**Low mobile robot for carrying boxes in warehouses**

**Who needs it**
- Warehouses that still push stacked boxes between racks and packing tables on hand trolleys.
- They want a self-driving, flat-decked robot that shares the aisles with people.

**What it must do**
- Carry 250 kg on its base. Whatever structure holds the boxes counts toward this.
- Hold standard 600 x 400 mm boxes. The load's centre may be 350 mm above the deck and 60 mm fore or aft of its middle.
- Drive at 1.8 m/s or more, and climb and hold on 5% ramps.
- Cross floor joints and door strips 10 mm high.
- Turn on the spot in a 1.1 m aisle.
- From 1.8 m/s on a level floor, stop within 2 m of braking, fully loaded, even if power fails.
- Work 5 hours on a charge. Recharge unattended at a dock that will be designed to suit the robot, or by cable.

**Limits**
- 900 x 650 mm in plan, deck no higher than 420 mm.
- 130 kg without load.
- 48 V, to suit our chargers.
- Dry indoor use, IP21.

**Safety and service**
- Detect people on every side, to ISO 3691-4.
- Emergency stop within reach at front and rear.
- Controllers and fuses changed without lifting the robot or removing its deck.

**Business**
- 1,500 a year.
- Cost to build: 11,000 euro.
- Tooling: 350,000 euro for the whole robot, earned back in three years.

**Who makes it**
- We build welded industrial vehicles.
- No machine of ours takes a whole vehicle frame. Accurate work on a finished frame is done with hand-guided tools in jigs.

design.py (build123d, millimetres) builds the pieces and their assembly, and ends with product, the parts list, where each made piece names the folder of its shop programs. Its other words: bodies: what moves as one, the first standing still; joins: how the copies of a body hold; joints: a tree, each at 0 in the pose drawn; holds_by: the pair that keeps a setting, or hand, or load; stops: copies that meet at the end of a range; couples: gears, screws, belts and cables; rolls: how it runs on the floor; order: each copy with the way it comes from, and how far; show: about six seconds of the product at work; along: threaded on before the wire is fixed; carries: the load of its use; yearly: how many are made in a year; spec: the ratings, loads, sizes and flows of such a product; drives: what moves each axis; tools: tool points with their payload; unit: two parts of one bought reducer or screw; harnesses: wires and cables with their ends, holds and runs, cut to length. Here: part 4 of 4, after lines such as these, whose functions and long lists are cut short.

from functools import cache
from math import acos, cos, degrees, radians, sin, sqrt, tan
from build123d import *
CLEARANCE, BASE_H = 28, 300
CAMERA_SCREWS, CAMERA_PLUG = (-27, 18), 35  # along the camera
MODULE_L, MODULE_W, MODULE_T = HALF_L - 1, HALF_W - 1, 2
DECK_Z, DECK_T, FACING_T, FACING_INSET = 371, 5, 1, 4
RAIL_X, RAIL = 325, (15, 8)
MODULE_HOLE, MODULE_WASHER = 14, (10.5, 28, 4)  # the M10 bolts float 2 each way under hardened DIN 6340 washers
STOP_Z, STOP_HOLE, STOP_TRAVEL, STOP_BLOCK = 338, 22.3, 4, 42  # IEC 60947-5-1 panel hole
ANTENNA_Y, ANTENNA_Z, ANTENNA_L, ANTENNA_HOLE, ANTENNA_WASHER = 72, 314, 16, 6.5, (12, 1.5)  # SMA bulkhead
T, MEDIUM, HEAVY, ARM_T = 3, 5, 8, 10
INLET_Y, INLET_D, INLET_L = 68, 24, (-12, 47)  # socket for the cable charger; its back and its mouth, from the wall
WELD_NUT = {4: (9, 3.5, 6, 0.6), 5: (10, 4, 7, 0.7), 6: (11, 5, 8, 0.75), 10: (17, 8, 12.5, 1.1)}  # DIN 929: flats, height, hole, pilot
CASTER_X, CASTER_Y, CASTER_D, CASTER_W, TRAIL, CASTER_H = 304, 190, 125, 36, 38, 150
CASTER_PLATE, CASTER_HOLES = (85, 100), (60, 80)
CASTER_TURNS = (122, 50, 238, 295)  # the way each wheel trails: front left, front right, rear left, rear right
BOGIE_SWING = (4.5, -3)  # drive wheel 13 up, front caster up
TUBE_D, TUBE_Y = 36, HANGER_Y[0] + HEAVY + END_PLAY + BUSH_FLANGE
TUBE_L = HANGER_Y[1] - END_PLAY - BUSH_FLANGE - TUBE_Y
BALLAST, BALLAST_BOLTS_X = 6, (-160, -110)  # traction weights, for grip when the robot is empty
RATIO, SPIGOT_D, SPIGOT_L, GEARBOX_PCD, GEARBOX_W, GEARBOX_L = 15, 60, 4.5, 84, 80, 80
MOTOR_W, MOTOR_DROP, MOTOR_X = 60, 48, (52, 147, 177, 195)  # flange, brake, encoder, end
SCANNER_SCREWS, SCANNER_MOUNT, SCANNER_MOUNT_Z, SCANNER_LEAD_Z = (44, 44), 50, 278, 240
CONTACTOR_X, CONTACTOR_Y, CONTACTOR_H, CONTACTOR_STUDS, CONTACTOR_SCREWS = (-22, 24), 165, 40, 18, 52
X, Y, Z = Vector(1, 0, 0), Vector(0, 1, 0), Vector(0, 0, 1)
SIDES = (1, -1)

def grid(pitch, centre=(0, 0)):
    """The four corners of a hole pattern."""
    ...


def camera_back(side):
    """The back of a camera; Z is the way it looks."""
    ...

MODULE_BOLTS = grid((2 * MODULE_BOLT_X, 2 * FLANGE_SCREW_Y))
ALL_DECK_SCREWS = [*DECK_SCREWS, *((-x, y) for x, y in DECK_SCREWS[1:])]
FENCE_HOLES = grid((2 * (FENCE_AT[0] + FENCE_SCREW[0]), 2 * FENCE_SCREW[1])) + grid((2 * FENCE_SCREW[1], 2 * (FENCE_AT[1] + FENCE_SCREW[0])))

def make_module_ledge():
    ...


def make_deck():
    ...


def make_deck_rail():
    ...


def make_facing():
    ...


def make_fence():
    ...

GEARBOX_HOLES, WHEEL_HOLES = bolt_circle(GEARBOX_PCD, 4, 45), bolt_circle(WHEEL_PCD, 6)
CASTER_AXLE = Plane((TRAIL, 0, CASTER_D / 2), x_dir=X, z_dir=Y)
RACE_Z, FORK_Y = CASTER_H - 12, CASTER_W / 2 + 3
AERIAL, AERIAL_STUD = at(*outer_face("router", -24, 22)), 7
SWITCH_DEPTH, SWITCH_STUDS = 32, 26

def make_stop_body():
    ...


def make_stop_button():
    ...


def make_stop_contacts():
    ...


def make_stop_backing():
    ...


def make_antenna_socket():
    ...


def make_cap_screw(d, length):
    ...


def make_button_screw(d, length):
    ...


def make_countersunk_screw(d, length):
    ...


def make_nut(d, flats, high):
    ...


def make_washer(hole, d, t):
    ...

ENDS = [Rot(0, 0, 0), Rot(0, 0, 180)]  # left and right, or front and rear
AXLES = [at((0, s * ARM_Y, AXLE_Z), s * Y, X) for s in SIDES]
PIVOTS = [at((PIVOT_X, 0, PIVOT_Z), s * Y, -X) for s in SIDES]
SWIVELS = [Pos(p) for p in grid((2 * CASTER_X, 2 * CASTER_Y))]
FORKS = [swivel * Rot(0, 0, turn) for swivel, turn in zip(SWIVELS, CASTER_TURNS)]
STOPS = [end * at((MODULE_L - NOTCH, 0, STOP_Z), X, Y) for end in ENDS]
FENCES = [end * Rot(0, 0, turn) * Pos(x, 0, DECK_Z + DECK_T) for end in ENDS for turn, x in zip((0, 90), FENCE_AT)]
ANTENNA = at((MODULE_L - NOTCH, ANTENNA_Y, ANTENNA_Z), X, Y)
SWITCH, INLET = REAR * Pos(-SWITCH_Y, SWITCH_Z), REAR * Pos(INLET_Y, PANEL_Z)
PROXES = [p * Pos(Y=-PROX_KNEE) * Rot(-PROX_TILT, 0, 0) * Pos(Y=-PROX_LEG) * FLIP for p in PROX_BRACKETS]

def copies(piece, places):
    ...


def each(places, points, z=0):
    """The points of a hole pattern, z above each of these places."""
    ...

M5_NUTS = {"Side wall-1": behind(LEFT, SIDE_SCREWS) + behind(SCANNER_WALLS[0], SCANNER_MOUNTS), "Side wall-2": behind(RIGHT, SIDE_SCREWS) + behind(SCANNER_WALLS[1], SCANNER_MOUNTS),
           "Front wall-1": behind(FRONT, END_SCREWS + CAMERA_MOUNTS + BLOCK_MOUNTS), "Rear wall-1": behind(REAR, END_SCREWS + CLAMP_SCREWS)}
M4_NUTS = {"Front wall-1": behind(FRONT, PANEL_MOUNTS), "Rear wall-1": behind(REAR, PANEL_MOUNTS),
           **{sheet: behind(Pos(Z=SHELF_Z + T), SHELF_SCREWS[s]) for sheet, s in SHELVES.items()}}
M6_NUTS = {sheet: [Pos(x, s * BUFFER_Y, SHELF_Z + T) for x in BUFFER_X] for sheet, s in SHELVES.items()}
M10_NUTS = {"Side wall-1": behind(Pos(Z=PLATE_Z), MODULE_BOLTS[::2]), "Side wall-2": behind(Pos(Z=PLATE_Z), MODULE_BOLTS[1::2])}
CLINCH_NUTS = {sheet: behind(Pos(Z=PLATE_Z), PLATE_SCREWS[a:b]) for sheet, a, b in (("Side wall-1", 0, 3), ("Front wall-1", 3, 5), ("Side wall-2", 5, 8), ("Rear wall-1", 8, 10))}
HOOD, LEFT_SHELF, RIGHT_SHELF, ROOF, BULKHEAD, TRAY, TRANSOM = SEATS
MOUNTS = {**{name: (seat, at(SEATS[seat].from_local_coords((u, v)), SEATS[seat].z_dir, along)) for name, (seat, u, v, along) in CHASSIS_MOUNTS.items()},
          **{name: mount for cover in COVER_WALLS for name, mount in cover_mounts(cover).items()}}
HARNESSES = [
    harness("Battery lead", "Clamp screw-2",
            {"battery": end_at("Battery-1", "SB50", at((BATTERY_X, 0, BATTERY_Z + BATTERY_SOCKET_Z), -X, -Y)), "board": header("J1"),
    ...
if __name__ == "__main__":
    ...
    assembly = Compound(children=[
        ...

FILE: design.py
        *copies(make_module_ledge(), [end * Pos(Z=DECK_Z - MEDIUM) for end in ENDS]),  # Module ledge
        *copies(make_washer(*MODULE_WASHER), each([Pos()], MODULE_BOLTS, BASE_H + MODULE_T)),  # Module washer
        *copies(make_cap_screw(10, 25), each([Pos()], MODULE_BOLTS, BASE_H + MODULE_T + MODULE_WASHER[2])),  # Module bolt
        *copies(make_stop_backing(), STOPS),  # Stop backing
        *copies(make_stop_body(), STOPS),  # Stop body
        *copies(make_stop_button(), STOPS),  # Stop button
        *copies(make_stop_contacts(), STOPS),  # Stop contacts
        ANTENNA * make_antenna_socket(),  # Antenna socket-1
        ANTENNA * make_washer(ANTENNA_HOLE, *ANTENNA_WASHER),  # Antenna washer-1
        ANTENNA * Pos(Z=ANTENNA_WASHER[1]) * make_nut(6.35, 8, 2),  # Antenna nut-1
        Pos(0, 0, DECK_Z) * make_deck(),  # Deck-1
        *copies(make_deck_rail(), [end * Pos(0, MODULE_W - RAIL[0] / 2, DECK_Z - RAIL[1] / 2) for end in ENDS]),  # Deck rail
        Pos(0, 0, DECK_Z + DECK_T) * make_facing(),  # Facing-1
        *copies(make_countersunk_screw(4, 10), each([Pos()], ALL_DECK_SCREWS, DECK_Z + DECK_T)),  # Deck screw
        *copies(make_fence(), FENCES),  # Fence
        *copies(make_button_screw(5, 10), each([Pos()], FENCE_HOLES, DECK_Z + DECK_T + T)),  # Fence screw
    ])


# ================================================================ the product
def named(piece, *numbers):
    return [f"{piece}-{n}" for n in numbers]


def series(piece, last, first=1):
    return named(piece, *range(first, last + 1))


def share(piece, count, k):
    """The copies of the k-th of several like sub-assemblies."""
    return series(piece, count * k, count * (k - 1) + 1)


def put(names, way=None, travel=40):
    step = {"put": [names] if isinstance(names, str) else names}
    return step if way is None else {**step, "from": list(way), "travel": travel}


def group(name, way, travel, *steps):
    return [{"group": name, "steps": list(steps)}, put(f"@{name}", way, travel)]


def made(material, finish, *names):
    return {name: {"folder": name.lower().replace(" ", "_"), "material": material, "finish": finish} for name in names}


def bought(name, finish, grams, material="steel", threads=None):
    return {"bought": name, "finish": finish, "grams": grams, "material": material, **({"threads": threads} if threads else {})}


def threads(d, pitch, z0, z1, points=((0, 0),), male=False):
    return [{"male": male, "d": d, "pitch": pitch, "from": [*p, z0], "to": [*p, z1]} for p in points]


HANDS = {1: "left", 2: "right"}
OUTWARD = {1: Y, 2: -Y, 3: X, 4: -X}  # of the left, right, front and rear cover
CASTERS = {1: "front left", 2: "front right", 3: "rear left", 4: "rear right"}
STOP_BUTTONS = {1: "stop button", 2: "rear stop button"}
BAY_SIDES = {1: "Left bay side-1", 2: "Right bay side-1"}
WALLS = {1: "Side wall-1", 2: "Side wall-2", 3: "Front wall-1", 4: "Rear wall-1"}
COVERS = {1: ("Side cover-1", "Side LED strip-1", "Side diffuser-1"), 2: ("Side cover-2", "Side LED strip-2", "Side diffuser-2"),
          3: ("Front cover-1", "End LED strip-1", "End diffuser-1"), 4: ("Rear cover-1", "End LED strip-2", "End diffuser-2")}
GEARMOTOR = "hypoid gearbox 15:1 with brushless servo motor 48 V 500 W, 1 N m brake for 1.2 kJ a stop and encoder with two independent channels"
GEARMOTOR_PARTS = ("Gearbox", "Motor stator", "Motor brake", "Motor encoder", "Gearbox output", "Motor rotor")
CASTER = "swivel castor 125 x 36, plate 100 x 85, 150 kg"
STOP_UNIT, SWITCH_UNIT, CAMERA_UNIT = "emergency stop button 22 mm, twist to release, with snap-on block of 2 NC contacts 24 V 3 A and a screen terminal", "battery disconnect switch 60 V 100 A", "stereo depth camera USB 3, 5 V 2 W"
GREY, BLACK = "#4d565f plastic", "#17191c plastic"
SHEET_NUTS = [(f"{piece}-{n}", sheet, place) for piece, nuts in (("Weld nut M4", M4_NUTS), ("Weld nut M5", M5_NUTS), ("Weld nut M6", M6_NUTS), ("Weld nut M10", M10_NUTS), ("Clinch nut", CLINCH_NUTS))
              for n, (sheet, place) in enumerate(((sheet, place) for sheet in nuts for place in nuts[sheet]), 1)]


def sheet_steps(sheet, way, travel=40):
    """A chassis sheet takes its weld nuts, and goes into the welding jig."""
    nuts = [put(nut, Plane(place).z_dir, 15) for nut, carrier, place in SHEET_NUTS if carrier == sheet and nut.startswith("Weld")]
    return group(f"{sheet} with nuts".lower(), way, travel, put(sheet), *nuts)


def caster_steps(k):
    return [put([f"Caster {part}-{k}" for part in ("plate", "fork", "wheel", "tread")], -Z, 160),
            *({"put": [name], "path": [[0, 0, -14], [1.3 * x, 1.3 * y, 0], [0, 2 * y, 0] if k in HANDS else [0, 0, -CASTER_H]]} for name, (x, y) in zip(share("Caster screw", 4, k), grid(CASTER_HOLES)))]


def bogie_steps(k):
    out, hand = OUTWARD[k], HANDS[k]
    return [
        *group(f"{hand} bogie", -Z, 220,
               put(f"Bogie arm-{k}"), put(f"Pivot tube-{k}", out, 60), put(f"Caster pad-{k}", -Z), put(share("Buffer pad", 2, k), Z), put(f"Cable guard-{k}", -out),
               put(f"Pivot bush-{2 * k - 1}", -out), put(f"Pivot bush-{2 * k}", out),
               {"put": [f"{part}-{k}" for part in GEARMOTOR_PARTS], "path": [list(out * -6), [0, 0, 20], list(out * -40), [0, 0, 120]]},
               *group(f"{hand} axle", out, 120, put(f"Bearing housing-{k}"), put([f"Bearing inner ring-{k}", f"Bearing outer ring-{k}"], -out), put(f"Axle-{k}", out, 100), put(f"Key-{k}", X)),
               put(share("Gearbox screw", 4, k), out), put(f"Axle screw-{k}", -out, 50),
               *group(f"{hand} wheel", out, 60, put(f"Rim-{k}"), {"put": [f"Tyre-{k}"], "in_place": "poured"}),
               put(f"Wheel ring-{k}", out), put(share("Wheel screw", 6, k), out),
               *(put(plate, -X, 160) for plate in share("Ballast", BALLAST, k)), put(share("Ballast screw", 2, k), -out, 60), *caster_steps(k)),
        put(f"Pivot pin-{k}", out, 100), put(f"Keeper-{k}", -X, 20), put(share("Keeper screw", 2, k), out),
    ]


def sensor_steps(n, way):
    look = Plane(PROXES[n - 1]).z_dir
    return group(f"proximity sensor {n}", way, 40, put(f"Proximity bracket-{n}"), put(f"Proximity board-{n}", look), put(share("Proximity screw", 2, n), look))


def mount_steps(*carriers):
    """Sticks the tie mounts on to these copies."""
    return [put(f"Tie mount-{n}", Plane(place).z_dir, 10) for n, (carrier, place) in enumerate(MOUNTS.values(), 1) if carrier in carriers]


def cover_steps(k):
    (cover, strip, diffuser), out = COVERS[k], OUTWARD[k]
    return [
        *group(f"cover {k}", out, 90, put(cover), put(share("Lens", 2, k), -out), put(share("Lamp board", 2, k), -out), *mount_steps(cover), *sensor_steps(2 * k - 1, -out), *sensor_steps(2 * k, -out),
               put(share("Boss screw", 4, k) + share("Boss screw", 4, k + 4), -out), *({"put": [part], "path": [[0, 0, 6], list(out * 80)]} for part in (strip, diffuser))),
        put(share("Cover screw", 4, k) if k < 3 else share("Cover screw", 2, k + 2), out, 80),
    ]


def stop_steps(k):
    # The block snaps on after the nut
    out = OUTWARD[k + 2]
    return [put(f"Stop backing-{k}", out), put([f"Stop body-{k}", f"Stop button-{k}"], out), put(f"Panel nut-{k + 1}", -out), put(f"Stop contacts-{k}", -out)]


def driving(x, trail, run):
    """The robot at x, its casters trailing toward that angle, their wheels having run so far."""
    return {"roll": x, **{f"{corner} swivel": trail - CASTER_TURNS[k - 1] for k, corner in CASTERS.items()}, **{f"{corner} caster": -round(degrees(2 * run / CASTER_D)) for corner in CASTERS.values()}}


product = {
    "name": "Warehouse transport robot, 250 kg, with deck module",
    "yearly": 1500,
    "pieces": {
        **made("structural steel S355", "black paint", "Left bay side", "Right bay side", "Bay floor", "Bay hood", "Side wall", "Front wall", "Rear wall", "Front gusset", "Rear gusset"),
        **made("structural steel S355", "black paint", "Hanger", "Hanger bridge", "Strut", "Caster pad", "Buffer pad", "Bogie arm", "Pivot tube", "Skirt stay", "Nose stay", "Scanner bracket"),
        **made("structural steel S355", "black paint", "Hanger web", "Cable guard", "Cable ledge"),
        **made("mild steel S235", "zinc steel", "Keeper", "Ballast", "Wheel ring", "Battery stop", "Battery clamp", "Proximity bracket"),
        **made("mild steel S235", "black paint", "Camera bracket", "Fence"),
        **made("steel C45", "blackened steel", "Pivot pin", "Bearing housing", "Axle"),
        **made("aluminium 6061-T6", "aluminium", "Rim", "Power tray", "Control tray", "Lid", "Deck", "Deck rail"),
        **made("aluminium 6061-T6", "#6b737b paint", "Top plate"),
        **made("TPU", "#3a3d40 plastic", "Tyre"),
        **made("PVC", "grey plastic", "Battery guide"),
        **made("acetal (POM)", BLACK, "Charge block"),
        **made("PC V0", BLACK, "Charge shield"),
        **made("copper", "nickel", "Charge contact", "Bus link"),
        **made("FR4", "green plastic", "Power board", "Light board", "Lamp board", "Proximity board"),
        **made("PC-ABS", GREY, "Side cover", "Front cover", "Rear cover"),
        **made("PC-ABS", BLACK, "Bumper"),
        **made("PC", "#f4f4f8 plastic", "Lens"),
        **made("PC", "#2b8fbd plastic", "Side diffuser", "End diffuser"),
        **made("steel DC01", "#161c24 paint", "Module front", "Module rear", "Module side", "Module rib", "Module ledge"),
        **made("rubber EPDM", "#323337 plastic", "Facing"),
        "Gearbox": bought(GEARMOTOR, "aluminium", 1300, "aluminium", threads(6, 1, 0, -14, GEARBOX_HOLES)),
        "Gearbox output": bought(GEARMOTOR, "steel", 550),
        "Motor stator": bought(GEARMOTOR, "black paint", 1200),
        "Motor rotor": bought(GEARMOTOR, "steel", 480),
        "Motor brake": bought(GEARMOTOR, "steel", 400),
        "Motor encoder": bought(GEARMOTOR, BLACK, 70, "plastic"),
        "Bearing inner ring": {"bought": "BEARING 6205"},  # sealed, 2RS
        "Bearing outer ring": {"bought": "BEARING 6205"},
        "Key": bought("parallel key DIN 6885 A 6 x 6 x 40", "steel", 11),
        "Pivot bush": bought("flanged plain bush 20 x 23 x 16.5, PTFE-lined bronze", "bronze", 17, "bronze"),
        "Buffer": bought("urethane rubber buffer 90 Shore A, 25 x 15 with M6 stud", "black rubber", 17, "rubber", threads(6, 1, 0, -8, male=True)),
        "Caster plate": bought(CASTER, "zinc steel", 400),
        "Caster fork": bought(CASTER, "zinc steel", 400),
        "Caster wheel": bought(CASTER, BLACK, 380, "PA6"),
        "Caster tread": bought(CASTER, "#7b7e84 plastic", 180, "polyurethane"),
        "Battery": bought("lithium NMC battery pack 48 V 34 Ah with management board, short-circuit protection, 50 A fuse and thermistors", "#25282c paint", 13000, "aluminium"),
        "Disconnect": bought(SWITCH_UNIT, BLACK, 130, "plastic", threads(22, 1.5, -T, 10, male=True) + threads(5, 0.8, -SWITCH_DEPTH, -SWITCH_DEPTH - 10, [(s * SWITCH_STUDS / 2, 0) for s in SIDES], True)),
        "Disconnect lever": bought(SWITCH_UNIT, "red plastic", 10, "plastic"),
        "Charge socket": bought("keyed two-pole charging socket 60 V 16 A for a 22 mm hole, with leads", BLACK, 35, "plastic", threads(22, 1.5, 0, INLET_L[0], male=True)),
        "Panel nut": bought("panel nut M22 x 1.5", BLACK, 3, "plastic", threads(22, 1.5, 0, 5)),
        "Camera": bought(CAMERA_UNIT, "#0c0d10 plastic", 72, "aluminium", threads(3, 0.5, 0, 5, [(u, 0) for u in CAMERA_SCREWS])),
        "Camera eye": bought(CAMERA_UNIT, "#4a5a60 plastic", 0.3, "glass"),
        "Scanner": bought("safety laser scanner 275 degrees, 24 V 4 W", "#202226 plastic", 670, "aluminium", threads(5, 0.8, 0, -9, grid(SCANNER_SCREWS))),
        "Speaker": bought("enclosed speaker 8 ohm 3 W", BLACK, 70, "plastic"),
        "Button panel": bought("panel of three push buttons 60 V, two of them with two poles, one of those latching", BLACK, 90, "plastic"),
        "Computer": bought("fanless computer 24 V 35 W", "#2c3138 paint", 1100, "aluminium"),
        "Safety controller": bought("safety controller 24 V 5 W with speed and SS1 ramp monitor for two encoders", "#e8c51c plastic", 380, "plastic"),
        "Router": bought("wireless router 24 V 5 W", "aluminium", 160, "aluminium",
                         [{"male": True, "d": 6.35, "pitch": 0.706, "from": list(AERIAL.position), "to": list((AERIAL * Pos(Z=AERIAL_STUD)).position)}]),
        "Aerial": bought("SMA stub antenna 2.4 and 5 GHz", BLACK, 7, "plastic", threads(6.35, 0.706, 0, AERIAL_STUD + 1)),
        "Motor controller": bought("two-channel servo motor controller 48 V 2 x 30 A with safe torque off, brake chopper, separately fed brake outputs, a charger inhibit input and a precharge input behind a diode", "#30343a paint", 650, "aluminium"),
        "Brake resistor": bought("aluminium-housed braking resistor 2.2 ohm 75 W, 2 kJ a pulse", "aluminium", 90, "aluminium"),
        "Drag strap": bought("antistatic drag strap 20 x 3 of conductive rubber, with eyelet", "black rubber", 13, "rubber"),
        "Earth washer": bought("serrated lock washer DIN 6798 A 5.3", "zinc steel", 0.3),
        "Module washer": bought("hardened heavy washer DIN 6340, 10.5 x 28 x 4", "zinc steel", 17),
        "Shoulder screw": bought("shoulder screw M4, shoulder 5 x 2.6", "stainless steel", 2.4, "steel", threads(4, 0.7, 0, -5.5, male=True)),
        "Contactor": bought("DC contactor 60 V 50 A, coil 24 V 2 W with suppressor and mirror contact", BLACK, 150, "plastic", threads(5, 0.8, CONTACTOR_H, CONTACTOR_H + 10, [(s * CONTACTOR_STUDS / 2, 0) for s in SIDES], True)),
        "Side LED strip": bought("addressable RGB LED strip 24 V 3 W, 390 long, with socket", "white plastic", 15, "plastic"),
        "End LED strip": bought("addressable RGB LED strip 24 V 1.5 W, 200 long, with socket", "white plastic", 8, "plastic"),
        "Stop body": bought(STOP_UNIT, "#1fae9a plastic", 18, "plastic", threads(22, 1.5, 1, -14, male=True)),
        "Stop button": bought(STOP_UNIT, "#dc1f2a plastic", 14, "plastic"),
        "Stop contacts": bought(STOP_UNIT, BLACK, 25, "plastic"),
        "Stop backing": bought("yellow backing plate for a 22 mm stop button", "#d9a514 plastic", 3, "plastic"),
        "Antenna socket": bought("SMA bulkhead socket with pigtail", "gold", 6, "brass", threads(6.35, 0.706, -MODULE_T, ANTENNA_L, male=True)),
        "Antenna nut": bought("SMA panel nut 1/4-36", "gold", 0.4, "brass", threads(6.35, 0.706, 0, 2)),
        "Antenna washer": bought("nylon washer 6.5 x 12 x 1.5", BLACK, 0.2, "PA6"),
        "Cover socket": bought("Micro-Fit 2x7 panel socket with snap ears", BLACK, 3, "PA6"),
        "Small bush": bought("rubber grommet for a 20 mm hole in 3 mm sheet", "black rubber", 1, "rubber"),
        "Large bush": bought("rubber grommet for a 30 mm hole in 3 mm sheet", "black rubber", 2, "rubber"),
        "Rib bush": bought("rubber grommet for a 30 mm hole in 2 mm sheet", "black rubber", 2, "rubber"),
        "Tie mount": bought("self-adhesive cable tie mount 19 x 19", BLACK, 1, "PA6"),
        **{f"Weld nut M{d}": bought(f"weld nut DIN 929 M{d}", "steel", grams, "steel", threads(d, pitch, -WELD_NUT[d][3], WELD_NUT[d][1])) for d, pitch, grams in ((4, 0.7, 1.2), (5, 0.8, 1.8), (6, 1, 3), (10, 1.5, 10))},
        # Every screw that goes into metal has a DIN 267-28 locking patch
        **{name: {"bought": size} for name, size in {
            "Clinch nut": "CLINCH M6", "Standoff": "STANDOFF M3x12", "Keeper screw": "ISO4762 M5x10", "Ballast screw": "ISO4762 M8x70", "Gearbox screw": "ISO4762 M6x25",
            "Axle screw": "ISO4762 M8x25", "Wheel screw": "ISO4762 M6x20", "Caster screw": "ISO7380 M8x12", "Battery stop screw": "ISO4762 M5x8", "Block screw": "ISO4762 M5x30", "Terminal screw": "ISO4762 M5x10",
            "Contact screw": "ISO4762 M5x16", "Camera screw": "ISO7380 M3x6", "Scanner screw": "ISO7380 M5x10", "Bracket screw": "ISO7380 M5x10", "Panel screw": "ISO7380 M4x10",
            "Tray screw": "ISO4762 M4x14", "Unit screw": "ISO4762 M4x8", "Terminal nut": "ISO7040 M5", "Board screw": "ISO7380 M3x6", "Boss screw": "TAPPING 2.9x9.5",
            "Battery stop washer": "ISO7089 M5", "Clamp screw": "ISO7380 M5x12", "Proximity screw": "ISO7380 M3x6", "Resistor screw": "ISO4762 M4x10",
            "Earth stud": "STUD M5x20", "Earth nut": "ISO7040 M5", "Strap screw": "ISO4762 M5x20", "Strap washer": "ISO7089 M5", "Strap nut": "ISO7040 M5",
            "Cover screw": "ISO7380 M5x10", "Bumper screw": "ISO7380 M4x8", "Plate screw": "ISO10642 M6x12", "Lid screw": "ISO7380 M4x8", "Module bolt": "ISO4762 M10x25", "Fence screw": "ISO7380 M5x10"}.items()},
        "Deck screw": {"bought": "ISO10642 M4x10", "finish": "stainless steel"},
    },
    "bodies": {
        "chassis": ["Left bay side-1"],
        **{f"{hand} bogie": [*(f"{part}-{k}" for part in ("Bogie arm", "Pivot tube", "Cable guard", "Caster pad", "Caster plate", "Bearing housing", "Bearing outer ring", *GEARMOTOR_PARTS[:4])), *share("Pivot bush", 2, k),
                             *share("Buffer pad", 2, k), *share("Ballast", BALLAST, k), *share("Ballast screw", 2, k), *share("Gearbox screw", 4, k), *share("Caster screw", 4, k)] for k, hand in HANDS.items()},
        **{f"{hand} wheel": [*(f"{part}-{k}" for part in ("Axle", "Key", "Axle screw", "Gearbox output", "Bearing inner ring", "Rim", "Tyre", "Wheel ring")), *share("Wheel screw", 6, k)] for k, hand in HANDS.items()},
        **{f"{hand} rotor": [f"Motor rotor-{k}"] for k, hand in HANDS.items()},
        **{f"{corner} fork": [f"Caster fork-{k}"] for k, corner in CASTERS.items()},
        **{f"{corner} caster": [f"Caster wheel-{k}", f"Caster tread-{k}"] for k, corner in CASTERS.items()},
        **{name: [f"Stop button-{k}"] for k, name in STOP_BUTTONS.items()},
        "disconnect lever": ["Disconnect lever-1"],
    },
    "joins": [
        # MIG stitch welds, made before coating; the plates sit in one another's slots
        *([part, side, "weld"] for k, side in BAY_SIDES.items() for part in ("Bay floor-1", "Bay hood-1", WALLS[k], WALLS[3], WALLS[4], f"Front gusset-{k}", f"Strut-{k}")),
        *([part, side, "weld"] for k, side in BAY_SIDES.items() for piece in ("Rear gusset", "Hanger", "Skirt stay") for part in share(piece, 2, k)),
        *([f"{piece}-{k}", side, "weld"] for k, side in BAY_SIDES.items() for piece in ("Hanger web", "Hanger bridge", "Cable ledge")),
        *([part, other, "weld"] for k in HANDS for piece, other in (("Rear gusset", f"Strut-{k}"), ("Skirt stay", WALLS[k])) for part in share(piece, 2, k)),
        ["Nose stay-1", WALLS[3], "weld"], ["Bay floor-1", WALLS[3], "weld"], ["Skirt stay-1", "Hanger-2", "weld"], ["Skirt stay-4", "Hanger-4", "weld"],
        *([a, b, "weld"] for k in HANDS for a, b in ((WALLS[k], WALLS[3]), (WALLS[k], WALLS[4]), (f"Front gusset-{k}", f"Hanger-{2 * k - 1}"), (f"Hanger-{2 * k}", WALLS[k]), (f"Strut-{k}", WALLS[k]),
                                                     (f"Caster pad-{k + 2}", f"Strut-{k}"), (f"Caster pad-{k}", f"Bogie arm-{k}"), (f"Pivot tube-{k}", f"Bogie arm-{k}"), (f"Deck rail-{k}", "Deck-1"))),
        *([part, f"Bogie arm-{k}", "weld"] for k in HANDS for part in (*share("Buffer pad", 2, k), f"Cable guard-{k}")),
        *([bridge, hanger, "weld"] for k in HANDS for bridge in (f"Hanger web-{k}", f"Hanger bridge-{k}") for hanger in share("Hanger", 2, k)),
        *([part, f"Module side-{k}", "weld"] for k in HANDS for part in ("Module front-1", "Module rear-1", *series("Module rib", 3))),
        ["Module ledge-1", "Module front-1", "weld"], ["Module ledge-2", "Module rear-1", "weld"],
        # Weld nuts are projection-welded to the single sheets; clinch nuts go into the finished chassis
        *([nut, sheet, "weld" if nut.startswith("Weld") else "press"] for nut, sheet, _ in SHEET_NUTS),
        *([f"Earth stud-{k}", side, "press"] for k, side in BAY_SIDES.items()),
        *([name, "Bay hood-1", "press"] for name in series("Standoff", 8)),
        *([name, "Power tray-1", "press"] for name in series("Standoff", 12, 9)),
        *([f"Cover socket-{k}", wall, "snap"] for k, wall in WALLS.items()),
        ["Small bush-1", WALLS[3], "snap"], ["Small bush-2", WALLS[4], "snap"],
        *([f"Large bush-{n}", wall, "snap"] for n, wall in enumerate([*BAY_SIDES.values()] * 2 + [WALLS[1], WALLS[2], WALLS[3], *BAY_SIDES.values()], 1)),
        *([name, f"Module rib-{k}", "snap"] for k in (1, 2, 3) for name in share("Rib bush", 2, k)),
        *([name, f"Pivot tube-{k}", "press"] for k in HANDS for name in share("Pivot bush", 2, k)),
        *([f"Bearing inner ring-{k}", f"Axle-{k}", "press"] for k in HANDS),
        *([f"Tyre-{k}", f"Rim-{k}", "overmould"] for k in HANDS),
        # Acrylic adhesive tape, drawn without its thickness
        *([f"Battery guide-{k}", "Bay floor-1", "glue"] for k in HANDS),
        *([part, cover, "glue"] for cover, *parts in COVERS.values() for part in parts),
        *([f"Tie mount-{n}", mount[0], "glue"] for n, mount in enumerate(MOUNTS.values(), 1)),
        *([part, "Charge shield-1", "glue"] for part in ("Bay floor-1", *series("Charge contact", 2))),
        ["Facing-1", "Deck-1", "glue"],
    ],
    "joints": [
        # On a level floor a bogie stands still; it reaches its buffers on a sill or in a dip
        *({"name": f"{hand} bogie", "type": "hinge", "on": "chassis", "moves": f"{hand} bogie", "at": list((PIVOTS[k - 1] * Pos(Z=TUBE_Y + TUBE_L / 2)).position),
           "axis": [0, 1, 0], "range": sorted(BOGIE_SWING), "holds_by": "load"} for k, hand in HANDS.items()),
        *({"name": f"{hand} wheel", "type": "hinge", "on": f"{hand} bogie", "moves": f"{hand} wheel", "at": list(AXLES[k - 1].position), "axis": [0, 1, 0]} for k, hand in HANDS.items()),
        *({"name": f"{hand} rotor", "type": "hinge", "on": f"{hand} bogie", "moves": f"{hand} rotor", "at": list((AXLES[k - 1] * Pos(MOTOR_X[0], 0, -MOTOR_DROP)).position), "axis": [1, 0, 0]} for k, hand in HANDS.items()),
        *({"name": f"{corner} swivel", "type": "hinge", "on": f"{HANDS[k]} bogie" if k in HANDS else "chassis", "moves": f"{corner} fork", "at": list((SWIVELS[k - 1] * Pos(Z=RACE_Z)).position), "axis": [0, 0, 1]} for k, corner in CASTERS.items()),
        *({"name": f"{corner} caster", "type": "hinge", "on": f"{corner} fork", "moves": f"{corner} caster", "at": list((FORKS[k - 1] * CASTER_AXLE.location).position), "axis": list(Plane(FORKS[k - 1]).y_dir)} for k, corner in CASTERS.items()),
        *({"name": name, "type": "slide", "on": "chassis", "moves": name, "at": list(STOPS[k - 1].position), "axis": [-SIDES[k - 1], 0, 0], "range": [0, STOP_TRAVEL],
           "holds_by": [f"Stop body-{k}", f"Stop button-{k}"]} for k, name in STOP_BUTTONS.items()),
        {"name": "disconnect", "type": "hinge", "on": "chassis", "moves": "disconnect lever", "at": list(SWITCH.position), "axis": [-1, 0, 0], "range": [0, 90], "holds_by": ["Disconnect-1", "Disconnect lever-1"]},
    ],
    "stops": [
        *({"joint": f"{hand} bogie", "at": swing, "between": pair} for k, hand in HANDS.items() for swing, *pair in zip(BOGIE_SWING, share("Buffer pad", 2, k), share("Buffer", 2, k))),
        *({"joint": name, "at": end, "between": [f"Stop button-{k}", f"Stop body-{k}"]} for k, name in STOP_BUTTONS.items() for end in (0, STOP_TRAVEL)),
    ],
    "couples": [{"follows": f"{hand} rotor", "drive": f"{hand} wheel", "ratio": SIDES[k - 1] * RATIO, "between": [f"Motor rotor-{k}", f"Gearbox output-{k}"], "unit": True} for k, hand in HANDS.items()],
    # 1.6 N m x 15 x 0.9 at 3000 rpm and 11 A; the controller limits the peak to 23 A, driving or braking
    # The two holding brakes give 300 N at the floor: about the empty robot's grip, and 1.7 times the full load's pull on a 5% slope
    "drives": [{"joint": f"{hand} wheel", "by": [f"Motor stator-{k}", f"Motor rotor-{k}"], "rated": 21, "peak": 45, "speed": 1200, "brake": True} for k, hand in HANDS.items()],
    "rolls": {"along": [1, 0, 0], "wheels": [[f"{hand} wheel", f"Tyre-{k}"] for k, hand in HANDS.items()]},
    # Load zone at 250 kg: centre within 70 of the deck's middle and up to 400 above it; the rear casters then stay down to 2.0 m/s2, and no stop exceeds 1.2
    # The rated 250 kg include the module; all of it is put on the deck
    "tools": [{"on": "Deck-1", "at": [0, 0, DECK_Z + DECK_T], "payload_kg": 250}],
    "carries": [{"on": ["Deck-1"], "newtons": 2450}],
    "harnesses": HARNESSES,
    "order": [
        *sheet_steps(BAY_SIDES[1], None), put("Bay floor-1", -Y), *sheet_steps(BAY_SIDES[2], -Y), *group("hood", Z, 40, put("Bay hood-1"), put(series("Standoff", 8), -Z)),
        put(series("Front gusset", 2) + series("Rear gusset", 4), -Z, 200), put(series("Hanger", 4) + series("Strut", 2), -Z, 200),
        put(series("Hanger web", 2), -Z, 200), put(series("Hanger bridge", 2), -Z, 200), put(named("Caster pad", 3, 4), -Z, 140), *(put(f"Cable ledge-{k}", OUTWARD[k]) for k in HANDS),
        *(step for k, wall in WALLS.items() for step in sheet_steps(wall, OUTWARD[k], 100)), {"put": series("Skirt stay", 4), "path": [[0, 0, -10], [20, 0, 0], [0, 0, -200]]}, put("Nose stay-1", X),
        put(series("Clinch nut", 10), -Z, 15), put(series("Earth stud", 2), -Z),
        put("Drag strap-1", X), put("Strap washer-1", X), put("Strap screw-1", X), put("Strap nut-1", -X, 20),

        put(series("Large bush", 4) + named("Large bush", 8, 9), Z), put("Large bush-5", X + Y), put("Large bush-6", -X - Y), put(["Small bush-1", "Large bush-7"], -X), put("Small bush-2", X),
        *(put(f"Cover socket-{k}", out) for k, out in OUTWARD.items()), *mount_steps(HOOD, LEFT_SHELF, RIGHT_SHELF, BULKHEAD, TRANSOM),
        put(series("Buffer", 4), -Z), *bogie_steps(1), *bogie_steps(2), *caster_steps(3), *caster_steps(4),
        put(series("Battery guide", 2), -X, 640), put("Battery stop-1", Z, 280), put(series("Battery stop washer", 2), Z), put(series("Battery stop screw", 2), Z),
        put("Charge shield-1", -Z), put("Charge block-1", X), put(series("Block screw", 2), X), put(series("Charge contact", 2), -Z, 60), put(series("Contact screw", 4), X),
        *group("cameras", X, 60, put("Camera bracket-1"),
               *(step for k, s in enumerate(SIDES, 1) for step in (put([f"Camera-{k}", *share("Camera eye", 4, k)], camera_back(s).z_dir), put(share("Camera screw", 2, k), -camera_back(s).z_dir)))),
        put(series("Bracket screw", 4), X),
        *(step for k, s in enumerate(SIDES, 1) for step in (*group(f"scanner {k}", s * (X + Y), 80, put(f"Scanner-{k}"), put(f"Scanner bracket-{k}", Z), put(share("Scanner screw", 4, k), Z)), put(share("Bracket screw", 2, k + 2), s * (X + Y)))),
        put("Speaker-1", X), put(named("Panel screw", 1, 2), X), put("Button panel-1", -X), put(named("Panel screw", 3, 4), -X),
        put("Disconnect-1", X), put("Panel nut-1", -X), put("Disconnect lever-1", -X),  # the lever plugs into its switch after the nut
        put("Charge socket-1", -X), put("Panel nut-4", X), put("Brake resistor-1", Z, 100), put(series("Resistor screw", 2), Z),
        *group("control tray", Z, 100, put("Control tray-1"), put(series("Shoulder screw", 6), Z)),
        *group("power tray", Z, 100, put("Power tray-1"), put(series("Standoff", 12, 9), -Z), put("Power board-1", Z), put(series("Shoulder screw", 10, 7) + series("Board screw", 12, 9), Z)),
        put(series("Tray screw", 8), Z), put(series("Earth washer", 2), Z), put(series("Earth nut", 2), Z),
        put(["Computer-1", "Safety controller-1", "Router-1"], -Y, 150), put(["Motor controller-1", *series("Contactor", 2)], Y, 150), put(series("Unit screw", 10), Z),
        *mount_steps(TRAY), put("Bus link-1", Z), put(series("Terminal nut", 4), Z), put("Aerial-1", -Y), put(series("Light board", 2), Z), put(series("Board screw", 8), Z),
        put(series("Terminal screw", 2), X), {"put": named("Terminal nut", 7), "path": [[-9, 0, 0], [0, -12, 0], [0, 0, 30], [60, 0, 0]]},
        {"put": named("Terminal nut", 8), "path": [[-9, 0, 0], [0, 12, 0], [0, 0, 30], [60, 0, 0]]},
        put("Battery-1", -X, 680), put("Battery clamp-1", -X, 120), put(series("Clamp screw", 2), -X), put(named("Terminal nut", 5, 6), X, 15),
        *(step for k in COVERS for step in cover_steps(k)),
        *group("top plate", Z, 60, put("Top plate-1"), put(series("Bumper", 4), -Z), put(series("Bumper screw", 12), -Z)), put(series("Plate screw", 10), Z),
        *mount_steps(ROOF),
        *group("module", Z, 60, put(series("Module rib", 3)), put("Module side-1", Y), put("Module side-2", -Y), put("Module front-1", X), put("Module rear-1", -X), put(series("Module ledge", 2), Z),
               put(named("Rib bush", 1, 3, 5), X), put(named("Rib bush", 2, 4, 6), -X), *stop_steps(1), *stop_steps(2),
               put("Antenna socket-1", -X), put("Antenna washer-1", X), put("Antenna nut-1", X)),
        put(series("Module washer", 4), Z, 90), put(series("Module bolt", 4), Z, 90), put(series("Lid", 2), Z, 90), put(series("Lid screw", 8), Z, 90),
        *group("deck", Z, 40, put("Deck-1"), put(series("Deck rail", 2), -Z), put("Facing-1", Z)), put(series("Deck screw", 9), Z),
        put(series("Fence", 4), Z), put(series("Fence screw", 8), Z),
    ],
    "show": [
        {"light": True, "seconds": 0.4},
        {"move": driving(150, 180, 100), "seconds": 0.9},
        {"move": driving(700, 180, 650), "seconds": 1.5},
        {"move": driving(550, 360, 725), "seconds": 0.9},
        {"move": driving(0, 360, 1275), "seconds": 1.5},
        {"move": {"stop button": STOP_TRAVEL}, "seconds": 0.4},
    ],
    "spec": {"size": [812, 590, 401], "grams": 110000, "volts": 48, "ip": 21},
}
